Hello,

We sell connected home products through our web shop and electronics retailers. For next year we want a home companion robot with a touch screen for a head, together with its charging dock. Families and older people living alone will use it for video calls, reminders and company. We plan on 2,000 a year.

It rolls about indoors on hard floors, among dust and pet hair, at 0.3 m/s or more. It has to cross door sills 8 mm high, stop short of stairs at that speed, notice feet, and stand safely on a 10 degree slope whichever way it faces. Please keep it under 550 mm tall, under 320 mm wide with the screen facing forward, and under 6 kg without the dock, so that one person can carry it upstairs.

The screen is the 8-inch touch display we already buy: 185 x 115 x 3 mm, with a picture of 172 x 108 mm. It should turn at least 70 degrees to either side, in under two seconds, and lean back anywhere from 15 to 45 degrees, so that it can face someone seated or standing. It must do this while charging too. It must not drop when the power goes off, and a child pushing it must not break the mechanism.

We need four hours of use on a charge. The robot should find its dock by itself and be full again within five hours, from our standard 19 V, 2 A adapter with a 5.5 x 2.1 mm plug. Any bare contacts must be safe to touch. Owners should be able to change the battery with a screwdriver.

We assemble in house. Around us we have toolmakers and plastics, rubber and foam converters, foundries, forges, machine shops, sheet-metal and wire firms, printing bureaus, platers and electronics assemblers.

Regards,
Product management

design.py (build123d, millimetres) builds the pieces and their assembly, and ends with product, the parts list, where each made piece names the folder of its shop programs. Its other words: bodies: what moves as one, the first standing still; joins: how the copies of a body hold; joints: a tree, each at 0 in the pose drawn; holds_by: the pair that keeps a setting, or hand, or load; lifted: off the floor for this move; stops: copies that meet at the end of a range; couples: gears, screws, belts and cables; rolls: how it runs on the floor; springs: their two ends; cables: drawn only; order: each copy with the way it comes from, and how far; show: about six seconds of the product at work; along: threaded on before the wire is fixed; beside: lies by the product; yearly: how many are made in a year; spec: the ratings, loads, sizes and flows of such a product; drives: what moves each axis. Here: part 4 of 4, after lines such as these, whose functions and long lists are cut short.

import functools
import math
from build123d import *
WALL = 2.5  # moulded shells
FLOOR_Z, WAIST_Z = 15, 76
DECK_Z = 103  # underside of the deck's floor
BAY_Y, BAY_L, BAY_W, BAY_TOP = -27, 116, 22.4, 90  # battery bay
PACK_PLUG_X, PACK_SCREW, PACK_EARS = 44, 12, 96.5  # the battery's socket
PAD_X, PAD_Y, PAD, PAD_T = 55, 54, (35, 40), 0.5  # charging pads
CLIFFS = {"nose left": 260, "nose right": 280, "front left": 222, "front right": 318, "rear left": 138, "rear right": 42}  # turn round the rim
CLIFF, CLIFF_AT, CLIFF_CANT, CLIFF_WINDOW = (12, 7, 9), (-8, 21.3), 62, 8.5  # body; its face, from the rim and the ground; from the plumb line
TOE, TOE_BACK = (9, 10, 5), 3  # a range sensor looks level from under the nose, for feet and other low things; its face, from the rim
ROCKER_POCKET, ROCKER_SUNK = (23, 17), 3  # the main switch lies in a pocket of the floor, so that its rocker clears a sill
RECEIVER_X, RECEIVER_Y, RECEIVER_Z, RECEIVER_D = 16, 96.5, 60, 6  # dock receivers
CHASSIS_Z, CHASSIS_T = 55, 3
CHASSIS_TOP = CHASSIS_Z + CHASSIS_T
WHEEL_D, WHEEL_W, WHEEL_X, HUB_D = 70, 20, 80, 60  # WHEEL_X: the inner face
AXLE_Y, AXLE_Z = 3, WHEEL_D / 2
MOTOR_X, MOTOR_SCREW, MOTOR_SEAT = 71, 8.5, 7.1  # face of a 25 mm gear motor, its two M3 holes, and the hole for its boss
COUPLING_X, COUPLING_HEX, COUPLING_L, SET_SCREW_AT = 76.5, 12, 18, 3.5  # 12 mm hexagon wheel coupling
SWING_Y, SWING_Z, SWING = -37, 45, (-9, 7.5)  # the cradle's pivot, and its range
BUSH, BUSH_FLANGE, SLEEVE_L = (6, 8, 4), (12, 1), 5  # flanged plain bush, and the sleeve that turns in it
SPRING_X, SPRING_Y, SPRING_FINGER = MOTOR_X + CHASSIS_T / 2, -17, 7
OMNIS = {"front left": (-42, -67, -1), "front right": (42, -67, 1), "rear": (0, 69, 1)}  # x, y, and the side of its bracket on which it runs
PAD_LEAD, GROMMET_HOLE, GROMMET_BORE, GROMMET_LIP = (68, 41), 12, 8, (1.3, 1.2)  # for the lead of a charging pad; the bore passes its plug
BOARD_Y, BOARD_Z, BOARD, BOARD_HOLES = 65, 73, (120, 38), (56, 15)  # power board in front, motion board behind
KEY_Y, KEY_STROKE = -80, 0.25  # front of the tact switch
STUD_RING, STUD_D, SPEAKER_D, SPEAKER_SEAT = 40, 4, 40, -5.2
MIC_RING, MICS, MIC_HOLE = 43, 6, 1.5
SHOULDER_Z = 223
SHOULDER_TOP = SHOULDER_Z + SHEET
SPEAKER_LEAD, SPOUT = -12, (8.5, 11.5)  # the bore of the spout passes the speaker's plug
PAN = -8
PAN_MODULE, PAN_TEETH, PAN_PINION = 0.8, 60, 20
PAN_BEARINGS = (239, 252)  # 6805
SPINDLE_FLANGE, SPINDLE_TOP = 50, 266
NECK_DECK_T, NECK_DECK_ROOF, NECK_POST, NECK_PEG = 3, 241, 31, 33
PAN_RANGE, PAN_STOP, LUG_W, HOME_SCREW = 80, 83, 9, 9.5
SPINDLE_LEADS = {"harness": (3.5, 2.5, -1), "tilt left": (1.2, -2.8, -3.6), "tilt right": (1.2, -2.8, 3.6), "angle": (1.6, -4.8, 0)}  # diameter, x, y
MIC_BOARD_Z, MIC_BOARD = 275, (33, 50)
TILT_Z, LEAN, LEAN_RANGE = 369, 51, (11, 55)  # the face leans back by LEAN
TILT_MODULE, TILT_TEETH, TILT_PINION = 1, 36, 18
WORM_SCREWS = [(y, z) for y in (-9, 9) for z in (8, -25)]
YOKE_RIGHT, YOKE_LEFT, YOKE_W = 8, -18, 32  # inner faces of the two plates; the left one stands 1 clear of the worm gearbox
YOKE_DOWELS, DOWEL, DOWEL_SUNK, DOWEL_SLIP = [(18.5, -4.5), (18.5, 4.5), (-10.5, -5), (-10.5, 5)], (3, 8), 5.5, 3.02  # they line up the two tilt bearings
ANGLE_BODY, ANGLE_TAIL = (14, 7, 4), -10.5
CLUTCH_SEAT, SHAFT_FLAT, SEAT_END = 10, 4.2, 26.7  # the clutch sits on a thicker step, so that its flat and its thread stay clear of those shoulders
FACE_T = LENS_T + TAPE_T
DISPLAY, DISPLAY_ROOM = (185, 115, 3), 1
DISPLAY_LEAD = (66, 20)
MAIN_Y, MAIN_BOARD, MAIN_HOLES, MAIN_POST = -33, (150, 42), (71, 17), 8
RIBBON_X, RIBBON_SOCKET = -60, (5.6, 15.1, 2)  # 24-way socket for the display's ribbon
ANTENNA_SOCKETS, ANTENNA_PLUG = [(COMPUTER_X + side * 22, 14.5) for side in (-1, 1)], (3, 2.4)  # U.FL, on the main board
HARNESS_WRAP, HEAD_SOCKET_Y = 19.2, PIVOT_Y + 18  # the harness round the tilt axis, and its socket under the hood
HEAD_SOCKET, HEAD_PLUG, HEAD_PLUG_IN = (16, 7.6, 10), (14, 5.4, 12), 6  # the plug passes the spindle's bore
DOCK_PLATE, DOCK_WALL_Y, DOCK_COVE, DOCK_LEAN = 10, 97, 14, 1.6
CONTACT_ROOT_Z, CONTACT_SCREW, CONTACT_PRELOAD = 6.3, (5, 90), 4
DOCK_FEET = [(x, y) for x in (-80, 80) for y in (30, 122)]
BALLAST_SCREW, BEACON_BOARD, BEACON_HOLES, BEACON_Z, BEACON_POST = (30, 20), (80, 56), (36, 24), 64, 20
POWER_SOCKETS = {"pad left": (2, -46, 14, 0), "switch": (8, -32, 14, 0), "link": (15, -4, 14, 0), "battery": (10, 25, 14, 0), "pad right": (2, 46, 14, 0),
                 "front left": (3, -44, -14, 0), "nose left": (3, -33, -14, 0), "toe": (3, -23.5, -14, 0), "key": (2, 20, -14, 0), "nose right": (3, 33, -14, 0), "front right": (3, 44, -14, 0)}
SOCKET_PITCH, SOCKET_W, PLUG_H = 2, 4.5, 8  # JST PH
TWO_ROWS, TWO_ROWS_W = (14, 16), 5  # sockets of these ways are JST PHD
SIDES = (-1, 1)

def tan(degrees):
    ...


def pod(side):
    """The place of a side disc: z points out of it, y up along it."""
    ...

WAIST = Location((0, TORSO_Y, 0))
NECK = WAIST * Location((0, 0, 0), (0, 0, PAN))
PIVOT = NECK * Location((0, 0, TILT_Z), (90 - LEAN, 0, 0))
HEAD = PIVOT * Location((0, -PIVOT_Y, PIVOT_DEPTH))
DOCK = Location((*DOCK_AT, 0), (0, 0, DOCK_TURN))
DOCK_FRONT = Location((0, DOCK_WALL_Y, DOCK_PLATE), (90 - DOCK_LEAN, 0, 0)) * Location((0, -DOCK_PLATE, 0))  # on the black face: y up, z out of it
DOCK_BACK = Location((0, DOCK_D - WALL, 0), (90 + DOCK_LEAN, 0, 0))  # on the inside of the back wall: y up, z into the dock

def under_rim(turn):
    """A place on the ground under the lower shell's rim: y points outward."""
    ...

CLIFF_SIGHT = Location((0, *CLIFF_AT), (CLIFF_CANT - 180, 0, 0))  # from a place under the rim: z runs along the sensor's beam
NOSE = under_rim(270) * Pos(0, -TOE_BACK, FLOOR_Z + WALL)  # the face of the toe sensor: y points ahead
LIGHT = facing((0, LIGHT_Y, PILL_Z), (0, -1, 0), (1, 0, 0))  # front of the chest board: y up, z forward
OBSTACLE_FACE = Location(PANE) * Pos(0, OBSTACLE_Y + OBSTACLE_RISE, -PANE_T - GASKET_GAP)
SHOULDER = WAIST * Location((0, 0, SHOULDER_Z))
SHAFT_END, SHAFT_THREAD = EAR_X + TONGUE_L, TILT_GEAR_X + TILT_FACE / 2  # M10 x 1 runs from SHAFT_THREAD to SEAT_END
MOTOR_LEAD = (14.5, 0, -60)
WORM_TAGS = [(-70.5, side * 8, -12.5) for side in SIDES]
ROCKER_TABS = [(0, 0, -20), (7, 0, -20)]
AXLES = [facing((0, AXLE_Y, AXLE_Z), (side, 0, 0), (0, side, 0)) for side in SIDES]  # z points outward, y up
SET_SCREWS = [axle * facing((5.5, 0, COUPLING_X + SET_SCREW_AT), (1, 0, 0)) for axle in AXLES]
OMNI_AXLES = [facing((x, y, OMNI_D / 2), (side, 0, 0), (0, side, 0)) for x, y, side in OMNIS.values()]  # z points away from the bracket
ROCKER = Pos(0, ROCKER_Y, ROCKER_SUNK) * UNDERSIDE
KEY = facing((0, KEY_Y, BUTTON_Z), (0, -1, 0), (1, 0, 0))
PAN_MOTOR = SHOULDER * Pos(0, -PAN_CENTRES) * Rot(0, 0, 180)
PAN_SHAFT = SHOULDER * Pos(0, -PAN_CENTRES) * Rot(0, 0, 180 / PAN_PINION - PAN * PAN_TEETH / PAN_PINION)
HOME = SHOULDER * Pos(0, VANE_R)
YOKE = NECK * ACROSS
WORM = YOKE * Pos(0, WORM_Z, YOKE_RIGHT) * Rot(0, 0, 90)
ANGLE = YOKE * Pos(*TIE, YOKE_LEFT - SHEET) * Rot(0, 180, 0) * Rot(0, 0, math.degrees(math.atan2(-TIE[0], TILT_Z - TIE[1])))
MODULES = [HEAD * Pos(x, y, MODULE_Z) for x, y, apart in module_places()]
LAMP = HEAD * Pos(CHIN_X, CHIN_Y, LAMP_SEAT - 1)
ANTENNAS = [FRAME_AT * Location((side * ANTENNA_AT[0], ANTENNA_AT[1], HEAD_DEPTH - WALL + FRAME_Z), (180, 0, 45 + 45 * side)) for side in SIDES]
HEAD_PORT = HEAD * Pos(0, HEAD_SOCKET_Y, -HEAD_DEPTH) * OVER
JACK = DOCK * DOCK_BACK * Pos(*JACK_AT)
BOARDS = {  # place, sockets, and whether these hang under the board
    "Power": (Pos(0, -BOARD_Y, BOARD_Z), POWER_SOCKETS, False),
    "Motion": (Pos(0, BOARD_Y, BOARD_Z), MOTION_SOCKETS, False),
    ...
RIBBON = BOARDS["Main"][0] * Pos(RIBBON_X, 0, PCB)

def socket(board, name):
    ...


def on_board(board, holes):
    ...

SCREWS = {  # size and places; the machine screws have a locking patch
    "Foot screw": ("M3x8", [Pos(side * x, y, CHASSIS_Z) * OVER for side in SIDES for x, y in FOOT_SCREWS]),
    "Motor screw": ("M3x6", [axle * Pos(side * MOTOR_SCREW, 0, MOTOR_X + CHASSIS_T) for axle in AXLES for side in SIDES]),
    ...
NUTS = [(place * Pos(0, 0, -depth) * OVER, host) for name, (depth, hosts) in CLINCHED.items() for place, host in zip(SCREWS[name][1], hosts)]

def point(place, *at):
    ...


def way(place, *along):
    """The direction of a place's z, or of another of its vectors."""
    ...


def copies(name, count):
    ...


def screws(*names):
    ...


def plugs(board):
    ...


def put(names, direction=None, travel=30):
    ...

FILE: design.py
def driven(name, which=None, travel=20):
    """Steps that drive screws, each along its own axis."""
    ways = {}
    for k, place in enumerate(SCREWS[name][1]):
        if which is None or k + 1 in which:
            ways.setdefault(tuple(way(place)), []).append(f"{name}-{k + 1}")
    return [put(names, direction, travel) for direction, names in ways.items()]


def nuts_in(*hosts):
    return [f"Clinch nut-{k + 1}" for k, (place, host) in enumerate(NUTS) if host in hosts]


def clinched(host):
    """Steps that take a sheet piece and press its nuts in."""
    ways = {}
    for copy, (place, sheet) in zip(copies("Clinch nut", len(NUTS)), NUTS):
        if sheet == host:
            ways.setdefault(tuple(way(place)), []).append(copy)
    return [put(host), *[put(names, direction, 6) for direction, names in ways.items()]]


def fitted(board, *more):
    """A board with its sockets, built aside."""
    first = socket(board, next(iter(BOARDS[board][1])))
    return {"group": f"{board.lower()} board", "steps": [put(f"{board} board-1"), put(plugs(board), way(first), 12), *more]}


def plug_end(board, name, rise):
    """The top of a plug, and the point rise over it where its lead turns."""
    return [point(socket(board, name), 0, 0, PLUG_H + more) for more in (0, rise)]


def lead(d, *route, finish="black rubber"):
    """A cable of straight runs and round corners; route: points, and names of the bodies that carry the points after them."""
    body, spots = "base", []
    for item in route:
        if isinstance(item, str):
            body = item
        else:
            spots.append((body, Vector(*item)))
    runs = [b[1] - a[1] for a, b in zip(spots, spots[1:])]
    turns = [0, *[tan(a.get_angle(b) / 2) for a, b in zip(runs, runs[1:])], 0]
    room = [run.length / max(a + b, 1e-6) for run, a, b in zip(runs, turns, turns[1:])]
    through = [(*spots[0], runs[0])]
    for k, (body, corner) in enumerate(spots[1:-1]):
        reach = min(room[k], room[k + 1], 6 * d) * turns[k + 1]
        for at, run in ((corner - runs[k].normalized() * reach, runs[k]), (corner + runs[k + 1].normalized() * reach, runs[k + 1])):
            if min((at - through[-1][1]).length, (at - spots[-1][1]).length) > 0.5:
                through.append((body, at, run))
    through.append((*spots[-1], runs[-1]))
    return {"d": d, "finish": finish, "through": [[body, [round(v, 2) for v in at], [round(v, 4) for v in run.normalized()]] for body, at, run in through]}


def twin(d, apart, *route):
    """A red and a black wire side by side; apart: from the route to the red one."""
    return [lead(d, *[at if isinstance(at, str) else Vector(*at) + Vector(*apart) * side for at in route], finish=f"{colour} rubber") for side, colour in ((1, "red"), (-1, "black"))]


def up_spindle(name, top):
    """The way through the hollow spindle; a cable twists below it as the head pans."""
    d, x, y = SPINDLE_LEADS[name]
    return [point(NECK, x, y, SHOULDER_Z - 24), "neck", point(NECK, x, y, top)]


def tapped(at, start, end, male=False, d=3, pitch=0.5):
    return {"male": male, "d": d, "pitch": pitch, "from": [*at, start], "to": [*at, end]}


def bought(name, material, finish, grams, *threads):
    return {"bought": name, "material": material, "finish": finish, "grams": grams, **({"threads": list(threads)} if threads else {})}


def standoff(length, stud):
    kind = f"male-female hexagon standoff M3 x {length} + 6" if stud else f"hexagon standoff M3 x {length}, female-female"
    ends = [tapped((0, 0), 0, -6, True), tapped((0, 0), length, length - 6)] if stud else [tapped((0, 0), 0, 8), tapped((0, 0), length, length - 8)]
    return bought(f"{kind}, 5.5 across flats, brass", "brass", "brass", round(0.21 * length, 1), *ends)


WHITE, BLACK, ZINC = "#f1f2ee plastic", "#101112 plastic", "zinc steel"
MADE = {
    **dict.fromkeys(["Base band", "Button", "Torso front", "Torso rear", "Side disc", "Neck cover left", "Neck cover right", "Head bezel", "Head back", "Hinge hood", "Dock body"], ("ABS", WHITE)),
    **dict.fromkeys(["Base deck", "Battery hatch", "Dock face", "Beam baffle"], ("ABS", "#191b1d plastic")),
    "Lower shell": ("PC-ABS", BLACK),
    "Side ring": ("ABS", "#474b49 plastic"),
    "Neck collar": ("ABS", "#a9aba4 plastic"),
    "Chest window": ("PC", "#b4b8b4 plastic"),
    "Tyre": ("TPU", "dark grey rubber"),
    **dict.fromkeys(["Wheel hub", "Neck deck"], ("PA6-GF30", BLACK)),
    **dict.fromkeys(["Pan gear", "Tilt gear"], ("acetal (POM)", "white plastic")),
    **dict.fromkeys(["Upper filter", "Lower filter"], ("acrylic", "#070808 plastic")),
    "Face panel": ("acrylic", "#2a2d2e clear"),
    **dict.fromkeys(["Face tape", "Sensor gasket"], ("foam", "#070808 foam")),
    **dict.fromkeys(["Chassis", "Drive cradle", "Omni bracket", "Upright left", "Upright right", "Shoulder plate", "Yoke left", "Yoke right", "Head bracket", "Dock ballast"], ("steel DC01", ZINC)),
    "Head frame": ("aluminium 5052-H32", "aluminium"),
    "Clutch plate": ("stainless steel 304", "stainless steel"),
    "Clutch lining": ("phenolic laminate", "brown plastic"),
    "Charging pad": ("brass C260", "nickel"),
    "Dock contact": ("phosphor bronze", "nickel"),
    "Foam pad": ("foam", "dark grey foam"),
    "Cable grip": ("rubber", "black rubber"),
    "Tilt shaft": ("stainless steel 303", "stainless steel"),
    **dict.fromkeys(["Pan pinion", "Tilt pinion"], ("brass C360", "brass")),
    "Pan spindle": ("aluminium 6061-T6", "aluminium"),
    "Cradle spring": ("stainless steel 304", "stainless steel"),
    **{f"{board} board": ("FR4", "green") for board in BOARDS},
}
WHEEL_MOTOR = "gear motor 25 mm, 12 V, 50:1, 110 rpm, 0.3 N m, 1.2 A stalled, Hall encoder, 4 mm D shaft"
NECK_MOTOR = "gear motor 25 mm, 12 V, 150:1, 37 rpm, 0.5 N m, 1.2 A stalled, Hall encoder, 4 mm D shaft"
WORM_MOTOR = "worm gear motor 46 x 32, 12 V, 340:1, 18 rpm, 0.75 N m, 1.3 A stalled, 6 mm D shaft"
OMNI, FLANGED = "double-row omni wheel 38 x 19, eight free rubber rollers, on two ball bearings, bore 4, 3 kg", "flanged ball bearing F688ZZ, 8 x 16 x 5"
SWITCH, TACT = "snap-in rocker switch, 1-pole, 10 A", "tact switch PTS645Vx83, 6 x 6, right angle, 50 mA"
MOTOR_HOLES = [tapped((side * MOTOR_SCREW, 0), 0, -5) for side in SIDES]
STANDARDS = {"M2": "ISO4762", "M3": "ISO7380", "M4": "ISO7380"}
BOUGHT = {
    "Wheel motor": bought(WHEEL_MOTOR, "steel", "nickel", 100, *MOTOR_HOLES),
    "Wheel motor shaft": bought(WHEEL_MOTOR, "steel", "steel", 2),
    "Pan motor": bought(NECK_MOTOR, "steel", "nickel", 105, *MOTOR_HOLES),
    "Pan motor shaft": bought(NECK_MOTOR, "steel", "steel", 2),
    "Tilt motor": bought(WORM_MOTOR, "zinc alloy", "zinc alloy", 151, *[tapped((x, y), 0, -5) for y, x in WORM_SCREWS]),
    "Tilt motor shaft": bought(WORM_MOTOR, "steel", "steel", 4.6),
    **dict.fromkeys(["Pan bearing outer", "Pan bearing inner"], {"bought": "BEARING 6805"}),
    "Tilt bearing outer": bought(FLANGED, "steel", "steel", 2.9),
    "Tilt bearing inner": bought(FLANGED, "steel", "steel", 1.2),
    "Wheel coupling": bought("hexagon wheel coupling 12 x 18, bore 4, brass", "brass", "brass", 14, tapped((0, 0), COUPLING_L, COUPLING_L / 2, d=4, pitch=0.7),
                             {"male": False, "d": 4, "pitch": 0.7, "from": [5.5, 0, SET_SCREW_AT], "to": [1.5, 0, SET_SCREW_AT]}),
    "Set screw": {"bought": "ISO4026 M4x4"},
    "Cradle bush": bought("flanged plain bush 6 x 8 x 4, flange 12, plastic", "filled pa6 with solid lubricant", "dark grey plastic", 0.2),
    "Cradle sleeve": bought(f"stainless spacer sleeve 6 h9 x 4.1 x {SLEEVE_L}", "stainless steel", "stainless steel", 0.6),
    "Omni wheel": bought(OMNI, "pa66", "grey plastic", 18),
    "Omni sleeve": bought(OMNI, "steel", "steel", 3),
    "Yoke dowel": {"bought": f"ISO2338 {DOWEL[0]}x{DOWEL[1]}"},
    "Pivot washer": bought("large or penny washer ISO7093 M3, 9 x 0.8, zinc steel", "steel", ZINC, 0.35),
    "Board post": standoff(BOARD_Z - CHASSIS_TOP, True),
    "Deck post": standoff(DECK_Z - CHASSIS_TOP, True),
    "Neck post": standoff(MIC_BOARD_Z - SHOULDER_TOP - NECK_DECK_T, False),
    "Yoke tie": standoff(YOKE_RIGHT - YOKE_LEFT, False),
    "Clinch nut": {"bought": "CLINCH M3"},
    "Main board post": {"bought": f"STANDOFF M3x{MAIN_POST}"},
    "Beacon post": {"bought": f"STANDOFF M3x{BEACON_POST}"},
    "Pan circlip": bought("shaft circlip DIN 471 25 x 1.2, groove 23.9 x 1.3", "spring steel", "blackened spring steel", 1.8),
    "Tilt circlip": bought("shaft circlip DIN 471 8 x 0.8, groove 7.6 x 0.9", "spring steel", "blackened spring steel", 0.2),
    "Clutch spring": bought("Belleville washer 20 x 10.2 x 0.8, clamped by 0.17 to 370 N", "spring steel 51CrV4", "phosphated, dark grey", 1.5),
    "Clutch nut": bought("thin hexagon panel nut M10 x 1, 14 across flats, 4 high", "steel", ZINC, 3, tapped((0, 0), 0, 4, d=CLUTCH_SEAT, pitch=1)),
    "Jack nut": {"bought": "ISO4035 M8x1"},
    "Ring magnet": bought("ring magnet 16 x 8 x 2.5, magnetised across", "neodymium", "nickel", 2.8),
    "Angle sensor": bought("off-axis magnetic angle sensor module, 3.3 V, 12 bit", "epoxy", BLACK, 1.5),
    "Home switch": bought("slotted optical switch, 3.3 V, 2.6 mm gap", "pc", BLACK, 1.5),
    "Cliff sensor": bought("time-of-flight floor sensor, 3.3 V, open-drain output, 7 ms", "pc", BLACK, 1.2),
    "Obstacle sensor": bought("time-of-flight range sensor module, 8 x 8 zones over 60 degrees, 2 m, 5 V, I2C", "pc", BLACK, 0.6),
    "Toe sensor": bought("time-of-flight range sensor module, 8 x 8 zones over 60 degrees, 1 m, 3.3 V, serial output", "pc", BLACK, 0.8),
    "Microphone boot": bought("rubber boot with dust mesh for a 3.76 x 4.72 microphone", "rubber", "black rubber", 0.1),
    "Dock receiver": bought("38 kHz infrared receiver in a 6 mm hood, 3.3 V", "epoxy", BLACK, 1),
    "Main switch": bought(SWITCH, "pa66", BLACK, 3),
    "Main switch rocker": bought(SWITCH, "pa66", BLACK, 1),
    "Key switch": bought(TACT, "pa66", BLACK, 0.4),
    "Key switch plunger": bought(TACT, "pa66", BLACK, 0.1),
    "Battery": bought("lithium-ion battery pack 11.1 V 5.2 Ah, six 18650 cells, with protection board and thermistor", "cells in a sleeve", "blue plastic", 300),
    "Battery socket": bought("battery blade socket with two ears, 4 poles, 10 A", "pa66", BLACK, 2.5),
    "Speaker": bought("loudspeaker 40 mm, 8 ohm, 1 W, with JST PH socket", "zinc steel", "black", 10.9),
    "Display": bought("8-inch IPS display 1280 x 800 with touch sensor and backlight driver, 4-lane DSI on a 24-way ribbon, 5 V 2 W", "glass", "#151917 plastic", 185),
    "Screen adhesive": bought("optically clear adhesive film, 0.25 thick, cut for an 8-inch screen", "acrylic", "clear", 5),
    "Antenna": bought("self-adhesive film antenna 40 x 10, 2.4 and 5 GHz, on a 1.13 mm coaxial lead with U.FL plug", "polyimide", BLACK, 0.5),
    "Antenna socket": bought("U.FL coaxial connector, 50 ohm: board socket and plug", "brass", "gold", 0.1),
    "Camera": bought("USB camera module 2 MP, 5 V 0.5 W", "epoxy board and lens", "#55595a plastic", 3),
    "Presence sensor": bought("passive infrared presence sensor module, 3.3 V, 10 mm lens", "epoxy board and lens", "#8d918d plastic", 2.5),
    "Ranger": bought("time-of-flight range sensor module, 3.3 V", "epoxy board and lens", "#7c807e plastic", 3.5),
    "Status lamp": {"bought": "LED 3", "finish": "#2f9a78 plastic"},
    "Computer module": bought("system on module, four ARM cores, 2 GB, Wi-Fi on two antenna pads, I2S sound, 55 x 40, 5 V 4 W", "epoxy board", "green", 16),
    "Thermal pad": bought("thermal gap pad 30 x 26 x 2, 3 W/mK", "silicone", "grey rubber", 3),
    "Ribbon socket": bought("FFC connector Hirose FH12, 24 ways at 0.5, flip lock", "pa66", "brown plastic", 0.3),
    "Head socket": bought("snap-in panel socket, 2 x 7 ways at 1.5 mm, 2 A a way", "pa66", BLACK, 1),
    "Head plug": bought("latching keyed plug with strain relief, 2 x 7 ways at 1.5 mm, 2 A a way", "pa66", BLACK, 1),
    "Chassis grommet": bought("open rubber grommet, 12 mm hole, 8 mm bore, 3 mm sheet", "rubber", "black rubber", 0.6),
    "Dock jack": {"bought": "JACK 5.5x2.1"},
    "Dock foot": {"bought": "FOOT 8x2.2"},
    **{f"Plug {ways} way": bought(f"JST {'PHD' if ways in TWO_ROWS else 'PH'} connector, {ways} ways, 2 A a way: board header and keyed plug", "pa66", "white plastic", round(0.12 * ways + 0.1, 2))
       for ways in (2, 3, 4, 5, 6, 8, 10, 14, 15, 16)},
    **{name: {"bought": f"{STANDARDS.get(size[:2], 'TAPPING')} {size}"} for name, (size, places) in SCREWS.items()},
}
PIECES = {name: {"folder": name.lower().replace(" ", "_"), "material": material, "finish": finish} for name, (material, finish) in MADE.items()}
PIECES["Dock contact"]["flexible"] = True
PIECES["Tilt shaft"]["threads"] = [tapped((0, 0), SEAT_END, SHAFT_THREAD, True, CLUTCH_SEAT, 1), *[tapped((0, 0), side * SHAFT_END, side * (SHAFT_END - 7)) for side in SIDES]]

X, Y, Z, BELOW = (1, 0, 0), (0, 1, 0), (0, 0, 1), (0, 0, -1)
RIGHT, LEFT, FORE, AFT, DOCK_IN = way(YOKE), way(YOKE, 0, 0, -1), way(HEAD), way(HEAD, 0, 0, -1), way(DOCK * DOCK_BACK)
HANDS = ("left", "right")


def motor_steps(k, side):
    return [{"put": [f"Wheel motor-{k}", f"Wheel motor shaft-{k}"], "path": [[-13 * side, 0, 0], [0, 0, -40]]}, *driven("Motor screw", (2 * k - 1, 2 * k)),
            put(f"Wheel coupling-{k}", (side, 0, 0), 15), put(f"Set screw-{k}", way(SET_SCREWS[k - 1]), 8)]


def wheel_steps(k, side):
    out = (side, 0, 0)
    return [
        put(f"Cradle sleeve-{k}", out, 10), *driven("Cradle screw", (k,)),
        {"group": f"wheel {k}", "steps": [put(f"Wheel hub-{k}"), {"put": [f"Tyre-{k}"], "in_place": "poured"}]},  # the tyre is injection moulded over the hub
        put(f"@wheel {k}", out, 40), *driven("Wheel screw", (k,)),
    ]


def omni_steps(k, axle):
    return [{"group": f"omni {k}", "steps": [put(f"Omni bracket-{k}"), put([f"Omni wheel-{k}", f"Omni sleeve-{k}"], way(axle), 10), *driven("Omni screw", (k,), 30)]}, put(f"@omni {k}", BELOW, 50)]


def pod_steps(k, side):
    out = way(pod(side))
    return [put(f"Side ring-{k}", out), *driven("Ring screw", range(3 * k - 2, 3 * k + 1)), put(f"Speaker-{k}", out, 15), put(f"Side disc-{k}", out, 15)]


def cliff_lead(name):
    """From the sensor up round the chassis's edge."""
    place, (plug, over) = under_rim(CLIFFS[name]), plug_end("Power" if name in POWER_SOCKETS else "Motion", name, 7)
    return lead(1.6, point(place * CLIFF_SIGHT, 0, -CLIFF[1] / 2, -6), point(place, 0, -2, 38.6), point(place, 0, -2, over[2]), over, plug)


def antenna_lead(side):
    """From its socket over the other leads, long enough to plug in with the back off."""
    plug, antenna, (width, height) = on_board("Main", ANTENNA_SOCKETS)[side > 0], ANTENNAS[side > 0], ANTENNA_PLUG
    return lead(1.13, "head", *[point(plug, *at) for at in ((0, 0.2 - width / 2, height - 0.7), (0, -12, height - 0.7), (-side * 14, -24, 24))],
                point(antenna, 0, 26, 3), point(antenna, 0, 12, 1), point(antenna, 0, 1.5, 1), finish="grey rubber")


def base_leads(side, hand):
    pad_x, tab, motor = side * PAD_X, PAD_Y - PAD[1] / 2 - 0.75, point(AXLES[side > 0] * Pos(0, 0, MOTOR_X) * Rot(0, 0, 90), *MOTOR_LEAD)
    return [
        *[cliff_lead(f"{where} {hand}") for where in ("nose", "front", "rear")],
        lead(2.4, "cradle", motor, "base", (*motor[:2], 72), (side * 26, 26, 74), (side * 30, 44, 92), (side * 45, 45, 97), *plug_end("Motion", f"wheel {hand}", 14)[::-1]),
        lead(1.6, (side * RECEIVER_X, RECEIVER_Y - 2.5, RECEIVER_Z + 4.5), (side * RECEIVER_X, RECEIVER_Y - 2.5, 72), (side * 26, 91, 90), *plug_end("Motion", f"receiver {hand}", 9)[::-1]),
        lead(2, (pad_x, tab, FLOOR_Z + 8.5), (pad_x, tab, 31), (side * PAD_LEAD[0], PAD_LEAD[1], 45), (side * PAD_LEAD[0], PAD_LEAD[1], 67), (side * 72, 28, 79), (side * 72, -41, 90),
             *plug_end("Power", f"pad {hand}", 10)[::-1], finish="red rubber" if side < 0 else "black rubber"),
        lead(2, point(ROCKER, *ROCKER_TABS[side > 0]), point(ROCKER, ROCKER_TABS[side > 0][0], 0, ROCKER_SUNK - 84), *[(x + 3 * side, y, z) for x, y, z in plug_end("Power", "switch", 16.4)[::-1]], finish="red rubber"),
        *twin(1.1, (0, 0, 0.65), point(pod(side), 0, SPEAKER_LEAD, SPEAKER_SEAT - 2.3 - PLUG_H), point(pod(side), 0, SPEAKER_LEAD, -27),  # round the back of the shoulder plate, with slack to pull out
             *[point(SHOULDER, side * x, y, z) for x, y, z in ((60, 20, -52), (60, 52, -30), (56, 52, 14))], *plug_end("Microphone", f"speaker {hand}", 16)[::-1]),
        lead(1.2, *[(x + side, y, z) for x, y, z in plug_end("Motion", "tilt", 11)], (27 + side, 43, 112), *up_spindle(f"tilt {hand}", SPINDLE_TOP - 1), point(WORM, *WORM_TAGS[side < 0]),
             finish="red rubber" if side < 0 else "black rubber"),
        lead(2.4, "head", *[point(MODULES[side > 0], 0, 0, z) for z in (-4, -29)], *plug_end("Main", f"eye {hand}", 12)[::-1]),
        lead(2, point(DOCK, pad_x, DOCK_WALL_Y + 2, CONTACT_ROOT_Z + 1), point(DOCK, pad_x, DOCK_WALL_Y + 10, CONTACT_ROOT_Z + 1), point(DOCK, side * 40, DOCK_WALL_Y + 10, 24),
             *plug_end("Beacon", f"contact {hand}", 7.5)[::-1], finish="red rubber" if side < 0 else "black rubber"),
    ]


KEY_LOOP = [(-42, -72, 95.4), (-42, -62, 90), (12, -62, 90)]  # 150 long in all: it is plugged in with the deck lifted
PACK_LEADS = [(PACK_PLUG_X, BAY_Y - 4, BAY_TOP + 5), (PACK_PLUG_X, BAY_Y - 15, BAY_TOP + 5), *plug_end("Power", "battery", 12.4)[::-1]]
ANGLE_BOW = [(-11, -18, 276), (-15, -19.5, 294), (-21.5, -17.5, 307), (-23, -13, 318)]  # round the front edge of the left plate, and over the cover's screw well
HARNESS_BOW = [(4, 290), (-16, 331), (0, TILT_Z - 1.5)]  # its slack for the tilt lies behind the motor
product = {
    "name": "Home companion robot with screen head, and its charging dock",
    "yearly": 2000,
    "pieces": {**PIECES, **BOUGHT},
    "bodies": {
        "base": [],
        "cradle": ["Drive cradle-1", *copies("Cradle sleeve", 2), *copies("Wheel motor", 2), *screws("Motor screw", "Cradle screw")],
        **{f"{hand} wheel": [f"{name}-{k + 1}" for name in ("Wheel hub", "Tyre", "Wheel coupling", "Set screw", "Wheel screw", "Wheel motor shaft")] for k, hand in enumerate(HANDS)},
        **{f"{where} roller": [f"Omni wheel-{k + 1}"] for k, where in enumerate(OMNIS)},
        "button": ["Button-1", "Key switch plunger-1"],
        "rocker": ["Main switch rocker-1"],
        "pan pinion": ["Pan pinion-1", "Pan motor shaft-1"],
        "neck": ["Pan spindle-1", *copies("Pan bearing inner", 2), "Pan gear-1", "Pan circlip-1", "Cable grip-1", "Yoke left-1", "Yoke right-1", "Yoke tie-1", "Tilt motor-1", *copies("Tilt bearing outer", 2),
                 *nuts_in("Yoke left-1", "Yoke right-1"), *copies("Yoke dowel", 4), "Angle sensor-1", "Neck cover left-1", "Neck cover right-1",
                 *screws("Yoke screw", "Worm screw", "Tie screw", "Angle screw", "Cover screw")],
        "tilt pinion": ["Tilt pinion-1", "Tilt motor shaft-1"],
        "head": ["Tilt shaft-1", *copies("Tilt bearing inner", 2), *copies("Clutch plate", 2), *copies("Clutch lining", 2), "Tilt gear-1", "Clutch spring-1", "Clutch nut-1", "Tilt circlip-1",
                 "Ring magnet-1", "Head bezel-1", "Face panel-1", "Face tape-1", "Screen adhesive-1", "Display-1", *copies("Camera", 2), "Presence sensor-1", "Ranger-1", "Status lamp-1", "Head frame-1", "Foam pad-2", "Foam pad-3",
                 *nuts_in("Head frame-1"), *copies("Main board post", 4), "Head bracket-1", "Main board-1", *plugs("Main"), "Computer module-1", "Thermal pad-1", "Ribbon socket-1", "Head back-1",
                 *copies("Antenna socket", 2), *copies("Antenna", 2), "Head socket-1", "Head plug-1", "Hinge hood-1", *copies("Pivot washer", 2),
                 *screws("Pivot screw", "Module screw", "Frame screw", "Ear screw", "Main board screw", "Back screw", "Hood screw")],
    },
    "joins": [
        *[[f"{a}-{k}", f"{b}-{k}", how] for k in (1, 2) for a, b, how in (
            ("Tyre", "Wheel hub", "overmould"), ("Speaker", "Side ring", "glue"), ("Side disc", "Side ring", "snap"), ("Clutch lining", "Clutch plate", "glue"))],

        *[[copy, host, how] for name, count, host, how in (
            ("Cradle bush", 2, "Chassis-1", "press"), ("Charging pad", 2, "Lower shell-1", "glue"), ("Cliff sensor", len(CLIFFS), "Lower shell-1", "glue"), ("Dock receiver", 2, "Lower shell-1", "glue"),
            ("Main switch", 1, "Lower shell-1", "snap"), ("Chassis grommet", 2, "Chassis-1", "snap"), ("Foam pad", 1, "Battery-1", "glue"), ("Key switch", 1, "Key board-1", "solder"),
            ("Button", 1, "Key switch plunger-1", "press"), ("Pan pinion", 1, "Pan motor shaft-1", "glue"), ("Pan bearing outer", 2, "Neck deck-1", "press"),
            ("Pan bearing inner", 2, "Pan spindle-1", "press"), ("Pan circlip", 1, "Pan spindle-1", "snap"), ("Yoke dowel", 4, "Pan spindle-1", "press"), ("Cable grip", 1, "Pan spindle-1", "press"),
            ("Microphone boot", MICS, "Microphone board-1", "glue"), ("Obstacle sensor", 1, "Light board-1", "solder"), ("Tilt pinion", 1, "Tilt motor shaft-1", "glue"),
            ("Tilt bearing inner", 2, "Tilt shaft-1", "press"), ("Tilt circlip", 1, "Tilt shaft-1", "snap"), ("Ring magnet", 1, "Tilt shaft-1", "glue"), ("Face tape", 1, "Head bezel-1", "glue"),
            ("Face panel", 1, "Face tape-1", "glue"), ("Display", 1, "Face tape-1", "glue"), ("Status lamp", 1, "Head bezel-1", "glue"), ("Main board post", 4, "Head frame-1", "press"),
            ("Computer module", 1, "Main board-1", "solder"), ("Thermal pad", 1, "Computer module-1", "glue"), ("Ribbon socket", 1, "Main board-1", "solder"),
            ("Toe sensor", 1, "Lower shell-1", "glue"), ("Sensor gasket", 1, "Obstacle sensor-1", "glue"), ("Screen adhesive", 1, "Face panel-1", "glue"), ("Display", 1, "Screen adhesive-1", "glue"),
            ("Antenna socket", 2, "Main board-1", "solder"), ("Antenna", 2, "Head back-1", "glue"),
            ("Head socket", 1, "Head back-1", "snap"), ("Head plug", 1, "Head socket-1", "snap"), ("Dock face", 1, "Dock body-1", "glue"), ("Upper filter", 1, "Dock face-1", "glue"),
            ("Lower filter", 1, "Dock face-1", "glue"), ("Beacon post", 4, "Dock ballast-1", "press")) for copy in copies(name, count)],
        ["Tilt bearing outer-1", "Yoke left-1", "press"], ["Tilt bearing outer-2", "Yoke right-1", "press"],
        *[[copy, host, "press"] for copy, (place, host) in zip(copies("Clinch nut", len(NUTS)), NUTS)],
        ["Foam pad-2", "Head frame-1", "glue"], ["Foam pad-3", "Head frame-1", "glue"],
        *[[copy, "Dock body-1" if y < DOCK_WALL_Y else "Dock ballast-1", "glue"] for copy, (x, y) in zip(copies("Dock foot", 4), DOCK_FEET)],
        *[[copy, f"{board} board-1", "solder"] for board in BOARDS for copy in plugs(board)],
    ],
    "joints": [
        {"name": "suspension", "type": "hinge", "on": "base", "moves": "cradle", "at": [0, SWING_Y, SWING_Z], "axis": X, "range": SWING, "lifted": True},
        *[{"name": f"{hand} wheel", "type": "hinge", "on": "cradle", "moves": f"{hand} wheel", "at": point(axle, 0, 0, WHEEL_X + WHEEL_W / 2), "axis": X} for hand, axle in zip(HANDS, AXLES)],
        {"name": "pan", "type": "hinge", "on": "base", "moves": "neck", "at": point(WAIST, 0, 0, PAN_BEARINGS[1]), "axis": Z, "range": [-PAN_RANGE - PAN, PAN_RANGE - PAN]},
        {"name": "pan pinion", "type": "hinge", "on": "base", "moves": "pan pinion", "at": point(PAN_SHAFT), "axis": Z},
        {"name": "tilt", "type": "hinge", "on": "neck", "moves": "head", "at": point(PIVOT), "axis": RIGHT, "range": [LEAN - LEAN_RANGE[1], LEAN - LEAN_RANGE[0]]},
        {"name": "tilt pinion", "type": "hinge", "on": "neck", "moves": "tilt pinion", "at": point(WORM), "axis": RIGHT},
        *[{"name": f"{where} roller", "type": "hinge", "on": "base", "moves": f"{where} roller", "at": point(axle), "axis": X} for where, axle in zip(OMNIS, OMNI_AXLES)],
        {"name": "button", "type": "slide", "on": "base", "moves": "button", "at": point(KEY), "axis": Y, "range": [0, KEY_STROKE]},
        {"name": "main switch", "type": "hinge", "on": "base", "moves": "rocker", "at": point(ROCKER, 0, 0, 1), "axis": way(ROCKER, 0, 1, 0), "range": [0, 20],
         "holds_by": ["Main switch rocker-1", "Main switch-1"]},
    ],
    "stops": [{"joint": "suspension", "at": end, "between": ["Drive cradle-1", "Chassis-1"]} for end in SWING],
    "springs": [{"copy": f"Cradle spring-{k + 1}", "from": ["base", [side * SPRING_X, SPRING_Y, CHASSIS_Z]], "to": ["cradle", [side * SPRING_X, SPRING_Y, AXLE_Z]]} for k, side in enumerate(SIDES)],
    "couples": [{"follows": "pan pinion", "drive": "pan", "ratio": -PAN_TEETH / PAN_PINION, "between": ["Pan pinion-1", "Pan gear-1"]},
                {"follows": "tilt pinion", "drive": "tilt", "ratio": -TILT_TEETH / TILT_PINION, "between": ["Tilt pinion-1", "Tilt gear-1"]}],
    "drives": [
        *[{"joint": f"{hand} wheel", "by": [f"Wheel motor-{k + 1}", f"Wheel motor shaft-{k + 1}"], "rated": 0.3, "peak": 0.7, "speed": 600} for k, hand in enumerate(HANDS)],
        {"joint": "pan", "by": ["Pan motor-1", "Pan motor shaft-1"], "rated": 0.4, "peak": 1.2, "speed": 60},  # its driver chops the current at 0.3 A, the peak, and lets a hand turn the head; a lug meets a stop at 83 degrees
        {"joint": "tilt", "by": ["Tilt motor-1", "Tilt motor shaft-1"], "rated": 1.0, "peak": 1.5, "speed": 40},  # the worm holds the head; the clutch's nut is set to the peak, with thread locker
    ],
    "rolls": {"along": [0, -1, 0], "wheels": [["left wheel", "Tyre-1"], ["right wheel", "Tyre-2"], *[[f"{where} roller", f"Omni wheel-{k + 1}"] for k, where in enumerate(OMNIS)]]},
    "beside": ["Dock body-1"],
    # Rails. 19 V 2 A: adapter, dock jack, beacon board, dock contacts, pads; on the power board it feeds the charger (1.5 A, all for the pack) and, beside it, the system rail.
    #   Only the pads' voltage wakes the charger: off the dock it sleeps, and with its divider takes some 30 uA from the pack.
    #   The dock opens its switch for 0.3 ms to feel whether the robot has left; a capacitor keeps the charger awake meanwhile, so that its timer runs on.
    #   11.1 V 7 A at most: battery, 7.5 A fuse and main switch on the power board.
    #   System rail, 11.1 V from the battery or 19 V from the dock: switched by the supervisor (long press, flat pack), 3 A fuse; by the link to the motion board, and by its 1.5 A fuse and the harness to the head.
    #   Motor rail 11.1 V 3.8 A: switched on the power board, and cut by the supervisor's watchdog or the front button. A suppressor holds it under 17 V when a hand turns the motors.
    #   5 V 1 A: step-down on the motion board, for logic, amplifiers, light and obstacle sensor. 5 V 2.5 A: step-down on the main board. 3.3 V: regulators on the motion, microphone and main boards.
    # Each motor has a DRV8870 on the motion board, whose shunt limits the current and is read by the STM32, so that it feels a bump or a held head.
    #   Wheels 1.2 A, with their encoders: leads "wheel left" and "wheel right". Pan 0.3 A, with its encoder: lead "pan". Tilt 1 A: lead "tilt". The worm holds the head.
    #   Brakes: the drivers short the wheel motors; when the supervisor stops the drives, or the power is off, two relays on the motion board fall back and short them.
    # Home switch, angle sensor, rear cliff sensors and dock receivers: inputs of the STM32, each on a lead of its own. The four forward cliff sensors: power board, and on by the link.
    # Button, toe sensor, pack voltage, charge state and dock: the supervisor reads them and sends them on the link's serial line.
    # Microphones, speakers (a MAX98357A each, on I2S from the head, muted by the STM32), chest light and obstacle sensor: microphone board, lead "collar".
    # Display, cameras, presence sensor, ranger, status lamp and both antennas: main board. No fan.
    "cables": [
        *[cable for side, hand in zip(SIDES, HANDS) for cable in base_leads(side, hand)],
        *twin(2.4, (5, 0, 0), *PACK_LEADS), lead(1.1, *PACK_LEADS, finish="yellow rubber"),  # yellow: the pack's thermistor
        lead(3.2, *plug_end("Power", "link", 13), *plug_end("Motion", "link", 13)[::-1]),
        lead(1.6, *[point(NOSE, 0, y, z) for y, z in ((-8, TOE[2] / 2), (-8, 12), (1, 28), (1, 72))], *plug_end("Power", "toe", 7)[::-1]),
        lead(1.6, *plug_end("Key", "key", 8), *KEY_LOOP, *plug_end("Power", "key", 9)[::-1]),
        lead(2.4, point(PAN_MOTOR, *MOTOR_LEAD), point(PAN_MOTOR, 24, 0, MOTOR_LEAD[2]), (-24, 28, 152), (-24, 43, 112), *plug_end("Motion", "pan", 12)[::-1]),
        lead(1.6, point(HOME, 0, 0, -4), point(HOME, 0, 0, -12), (18, 42, 200), (18, 42, 116), *plug_end("Motion", "home", 16)[::-1]),
        lead(4, *plug_end("Motion", "collar", 34), (8, 58, 150), *plug_end("Microphone", "collar", 30)[::-1]),
        lead(2, *plug_end("Microphone", "light", 10), point(WAIST, 8, -53, 241), *plug_end("Light", "light", 7.4)[::-1]),
        lead(1.6, *plug_end("Motion", "angle", 16), (24, 32, 120), *up_spindle("angle", SPINDLE_TOP + 7), *[point(NECK, *at) for at in ANGLE_BOW],
             *[point(ANGLE, ANGLE_TAIL - more, 0, ANGLE_BODY[2] / 2) for more in (10, 0)]),
        lead(3.5, *plug_end("Motion", "harness", 34), *up_spindle("harness", SPINDLE_TOP - 12), *[point(NECK, x, HARNESS_WRAP, z) for x, z in HARNESS_BOW],
             "head", *[point(HEAD_PORT, 0, 0, 1 + HEAD_PLUG[2] - HEAD_PLUG_IN + more) for more in (9, 0)]),
        lead(3, "head", *[point(HEAD_PORT, x, y, z) for x, y, z in ((0, 0, -HEAD_SOCKET[2]), (0, 0, -26), (-46, -9, -26), (-48, 24, -18))],  # long enough to plug in with the back off
             *plug_end("Main", "harness", 13)[::-1]),
        lead(0.3, "head", *[point(HEAD, *DISPLAY_LEAD, z) for z in (-FACE_T - DISPLAY[2], -26)], *[point(RIBBON, -x, y, z) for x, y, z in ((12, 8, 5.4), (12, 0, 1), (RIBBON_SOCKET[0] / 2, 0, 1))],
             finish="orange plastic"),
        lead(1.6, "head", *[point(MODULES[2], 0, 0, z) for z in (-4, -25)], *plug_end("Main", "presence", 8)[::-1]),
        lead(1.6, "head", *[point(MODULES[3], 0, 0, z) for z in (-4, -25)], *plug_end("Main", "ranger", 8)[::-1]),
        *[antenna_lead(side) for side in SIDES],
        *twin(1.1, way(HEAD, 1.25, 0, 0), "head", *[point(LAMP, 0, 0, z) for z in (-4, -30)], *plug_end("Main", "lamp", 8)[::-1]),
        *twin(1.5, way(JACK, 0, 0.9, 0), *[point(JACK, 0, 0, z) for z in (13 - WALL, 37)], *plug_end("Beacon", "supply", 7.4)[::-1]),
    ],
    "order": [
        put("Chassis-1"),
        put(copies("Chassis grommet", 2), BELOW), put("Cradle bush-1", X, 10), put("Cradle bush-2", (-1, 0, 0), 10),
        *[step for hand in HANDS for step in ({"group": f"{hand} upright", "steps": clinched(f"Upright {hand}-1")}, put(f"@{hand} upright", Z))],
        *driven("Foot screw"), *driven("Spring screw"), put(copies("Cradle spring", 2), BELOW),
        {"group": "cradle", "steps": [put("Drive cradle-1"), *motor_steps(1, -1), *motor_steps(2, 1)]},
        put("@cradle", BELOW, 50),
        *wheel_steps(1, -1), *wheel_steps(2, 1),
        *[step for k, axle in enumerate(OMNI_AXLES, 1) for step in omni_steps(k, axle)],
        *driven("Bracket screw", travel=45),
        put([*copies("Board post", 8), *copies("Deck post", 4)], Z, 15),
        fitted("Power"), put("@power board", Z),
        fitted("Motion"), {"put": ["@motion board"], "path": [[0, 0, 5], [0, 60, 0]]},
        *driven("Board screw"),
        {"group": "lower shell", "steps": [
            put("Lower shell-1"), put(copies("Charging pad", 2), BELOW, 15), put(["Main switch-1", "Main switch rocker-1"], BELOW), put([*copies("Cliff sensor", len(CLIFFS)), "Toe sensor-1", "Battery socket-1"], Z, 80),
            *driven("Socket screw"), {"put": copies("Dock receiver", 2), "path": [[0, -10, 0], [0, 0, 40]]}]},
        put("@lower shell", BELOW, 110),
        *driven("Shell screw", travel=50),  # both boards lie open: the link, the wheel motors and all leads of the lower shell are plugged in
        fitted("Key", put(["Key switch-1", "Key switch plunger-1"], Z, 10)),
        {"group": "deck", "steps": [
            put("Base band-1"), put("Base deck-1", Z, 50), {"put": ["Button-1"], "path": [[0, 8, 0], [0, 0, -60]]}, {"put": ["@key board"], "path": [[0, 4.5, 0], [0, 0, -50]]},
            *driven("Key screw")]},
        put("@deck", Z, 160),  # the button's lead is plugged in on the way down
        *driven("Deck screw"),
        {"group": "pinned spindle", "steps": [put("Pan spindle-1"), put(copies("Yoke dowel", 4), Z, 10)]},
        {"group": "spindle", "steps": [  # a tube through the empty lower seat backs the upper inner ring; the lower bearing follows, pressed on both its rings
            put("Neck deck-1"), put(["Pan bearing outer-2", "Pan bearing inner-2"], Z, 15), put("@pinned spindle", Z, 40), put(["Pan bearing outer-1", "Pan bearing inner-1"], BELOW),
            put("Pan gear-1", BELOW, 20), put("Pan circlip-1", BELOW, 15)]},
        fitted("Microphone", put(copies("Microphone boot", MICS), Z, 10)),
        {"group": "collar", "steps": [put("@microphone board"), put(copies("Neck post", 4), BELOW, 15), *driven("Microphone screw"), put("Neck collar-1", Z), *driven("Collar screw")]},
        {"group": "shoulders", "steps": [
            *clinched("Shoulder plate-1"), put(["Pan motor-1", "Pan motor shaft-1"], BELOW), *driven("Pan motor screw"), put("Pan pinion-1", Z, 15),
            put("Home switch-1", BELOW), *driven("Home screw"), put("@spindle", Z), put("@collar", Z, 50), *driven("Neck screw")]},
        put("@shoulders", Z, 80),
        *driven("Shoulder screw"),  # pan motor, home switch, collar and harness are plugged in through the deck; the harness's small plug goes up through the spindle
        {"group": "left cheek", "steps": clinched("Yoke left-1")},
        put("@left cheek", Z, 40),
        *driven("Yoke screw", (3, 4)),
        {"group": "right cheek", "steps": [
            *clinched("Yoke right-1"), put(["Tilt bearing outer-2", "Tilt bearing inner-2"], RIGHT, 10), put(["Tilt motor-1", "Tilt motor shaft-1"], LEFT, 20), *driven("Worm screw"),
            put("Yoke tie-1", LEFT, 10), *driven("Tie screw")]},
        {"put": ["@right cheek"], "path": [[0, 0, 3], way(YOKE, 0, 0, 2.5), [0, 0, 122]]},
        *driven("Yoke screw", (1, 2)), put("Angle sensor-1", LEFT, 10), *driven("Angle screw"),
        put("Cable grip-1", BELOW, 15),  # once the leads of the tilt motor and the angle sensor have gone down through the spindle
        put("Tilt pinion-1", RIGHT, 20), put("Tilt shaft-1", RIGHT, 60),  # a tube through the empty left seat backs the right inner ring
        put(["Tilt bearing outer-1", "Tilt bearing inner-1"], LEFT, 25),  # pressed on both its rings, against a fork between the plates and the shaft's far end
        *[{"group": f"clutch {k}", "steps": [put(f"Clutch plate-{k}"), put(f"Clutch lining-{k}", side, 10)]} for k, side in ((1, RIGHT), (2, LEFT))],
        *[put(copy, RIGHT) for copy in ("@clutch 1", "Tilt gear-1", "@clutch 2", "Clutch spring-1", "Clutch nut-1")],
        put("Tilt circlip-1", LEFT, 20), put("Ring magnet-1", LEFT, 20),
        put("Neck cover left-1", LEFT, 40), put("Neck cover right-1", RIGHT, 40),
        *driven("Cover screw", travel=30),
        fitted("Light", put("Obstacle sensor-1", way(LIGHT), 10), put("Sensor gasket-1", way(LIGHT * OBSTACLE_FACE), 10)),
        {"group": "chest", "steps": [put("Torso front-1"), put("Chest window-1", Y), put("@light board", Y), *driven("Light screw")]},
        {"put": ["@chest"], "path": [[0, -1.5, 0], [0, -90, 110]]},
        *driven("Chest screw"),  # from the open back, the chest's lead and the speakers' leads are plugged in; these hang out through the wings
        {"put": ["Torso rear-1"], "path": [[0, 2.5, 0], [0, 110, 40]]},
        *driven("Torso screw", travel=60),
        *pod_steps(1, -1), *pod_steps(2, 1),  # each lead comes through the ring's spout, and is plugged into its speaker before that goes in
        fitted("Main", put(["Ribbon socket-1", *copies("Antenna socket", 2)], AFT, 10), put("Computer module-1", FORE, 10), put("Thermal pad-1", FORE, 10)),
        {"group": "frame", "steps": [
            *clinched("Head frame-1"), put([*copies("Main board post", 4), "Foam pad-2", "Foam pad-3"], FORE, 15), put("Head bracket-1", AFT), *driven("Ear screw"),
            put("@main board", AFT, 80), *driven("Main board screw")]},
        {"group": "back", "steps": [put("Head back-1"), put("Head socket-1", AFT, 15), put(copies("Antenna", 2), FORE, 30)]},
        {"group": "face", "steps": [put("Face panel-1"), put("Face tape-1", AFT, 10), put("Screen adhesive-1", AFT, 10), put("Display-1", AFT, 10)]},  # laminated under vacuum
        {"group": "head", "steps": [  # all its leads are plugged in before the back closes it
            put("Head bezel-1"), put("@face", FORE, 15), put([*copies("Camera", 2), "Presence sensor-1", "Ranger-1", "Status lamp-1"], AFT, 45), *driven("Module screw"),
            put("@frame", AFT, 45), *driven("Frame screw"), put("@back", AFT, 70), *driven("Back screw", travel=35)]},
        put("@head", FORE, 50),
        put("Pivot washer-1", LEFT, 10), put("Pivot washer-2", RIGHT, 10), *driven("Pivot screw"),
        {"put": ["Head plug-1"], "path": [way(HEAD, 0, 0, -HEAD_PLUG_IN - 0.3), way(HEAD, 0, 30, 0)]},
        {"put": ["Hinge hood-1"], "path": [way(HEAD, 0, 0, -41), way(HEAD, 0, 90, 0)]},
        *driven("Hood screw", travel=50),
        {"group": "battery", "steps": [put("Battery-1"), put("Foam pad-1", Z, 15)]},
        put("@battery", BELOW, 90), put("Battery hatch-1", BELOW, 15), *driven("Hatch screw"),
        fitted("Beacon", put("Beam baffle-1", DOCK_IN, 15), *driven("Baffle screw")),
        {"group": "ballast", "steps": [*clinched("Dock ballast-1"), put(copies("Beacon post", 4), [-v for v in DOCK_IN]), put("@beacon board", DOCK_IN, 15), *driven("Beacon screw")]},
        {"group": "dock", "steps": [
            put("Dock body-1"), put("Dock jack-1", [-v for v in DOCK_IN], 20), put("Jack nut-1", DOCK_IN, 50), put("@ballast", BELOW, 110), *driven("Ballast screw"),
            put(copies("Dock contact", 2), Z, 20), *driven("Contact screw"), put("Dock face-1", Z, 120), *driven("Dock screw"),
            put(["Upper filter-1", "Lower filter-1"], way(DOCK * DOCK_FRONT), 10), put(copies("Dock foot", 4), BELOW, 10)]},
        put("@dock", (-1, 0, 0), 50),
    ],
    "show": [
        {"move": {"button": KEY_STROKE}, "seconds": 0.3},
        {"light": True, "move": {"button": 0, "tilt": 32}, "seconds": 1.2},
        {"move": {"pan": -50}, "seconds": 1},
        {"move": {"pan": 60}, "seconds": 1.9},
        {"move": {"pan": -PAN, "roll": 250}, "seconds": 1.2},
        {"move": {"tilt": 5}, "seconds": 1},
    ],
    "spec": {"grams": 5500, "volts": 11.1, "watts": 13, "run_hours": 4},  # grams: an estimate, 5 kg for the robot and 0.5 kg for the dock
}
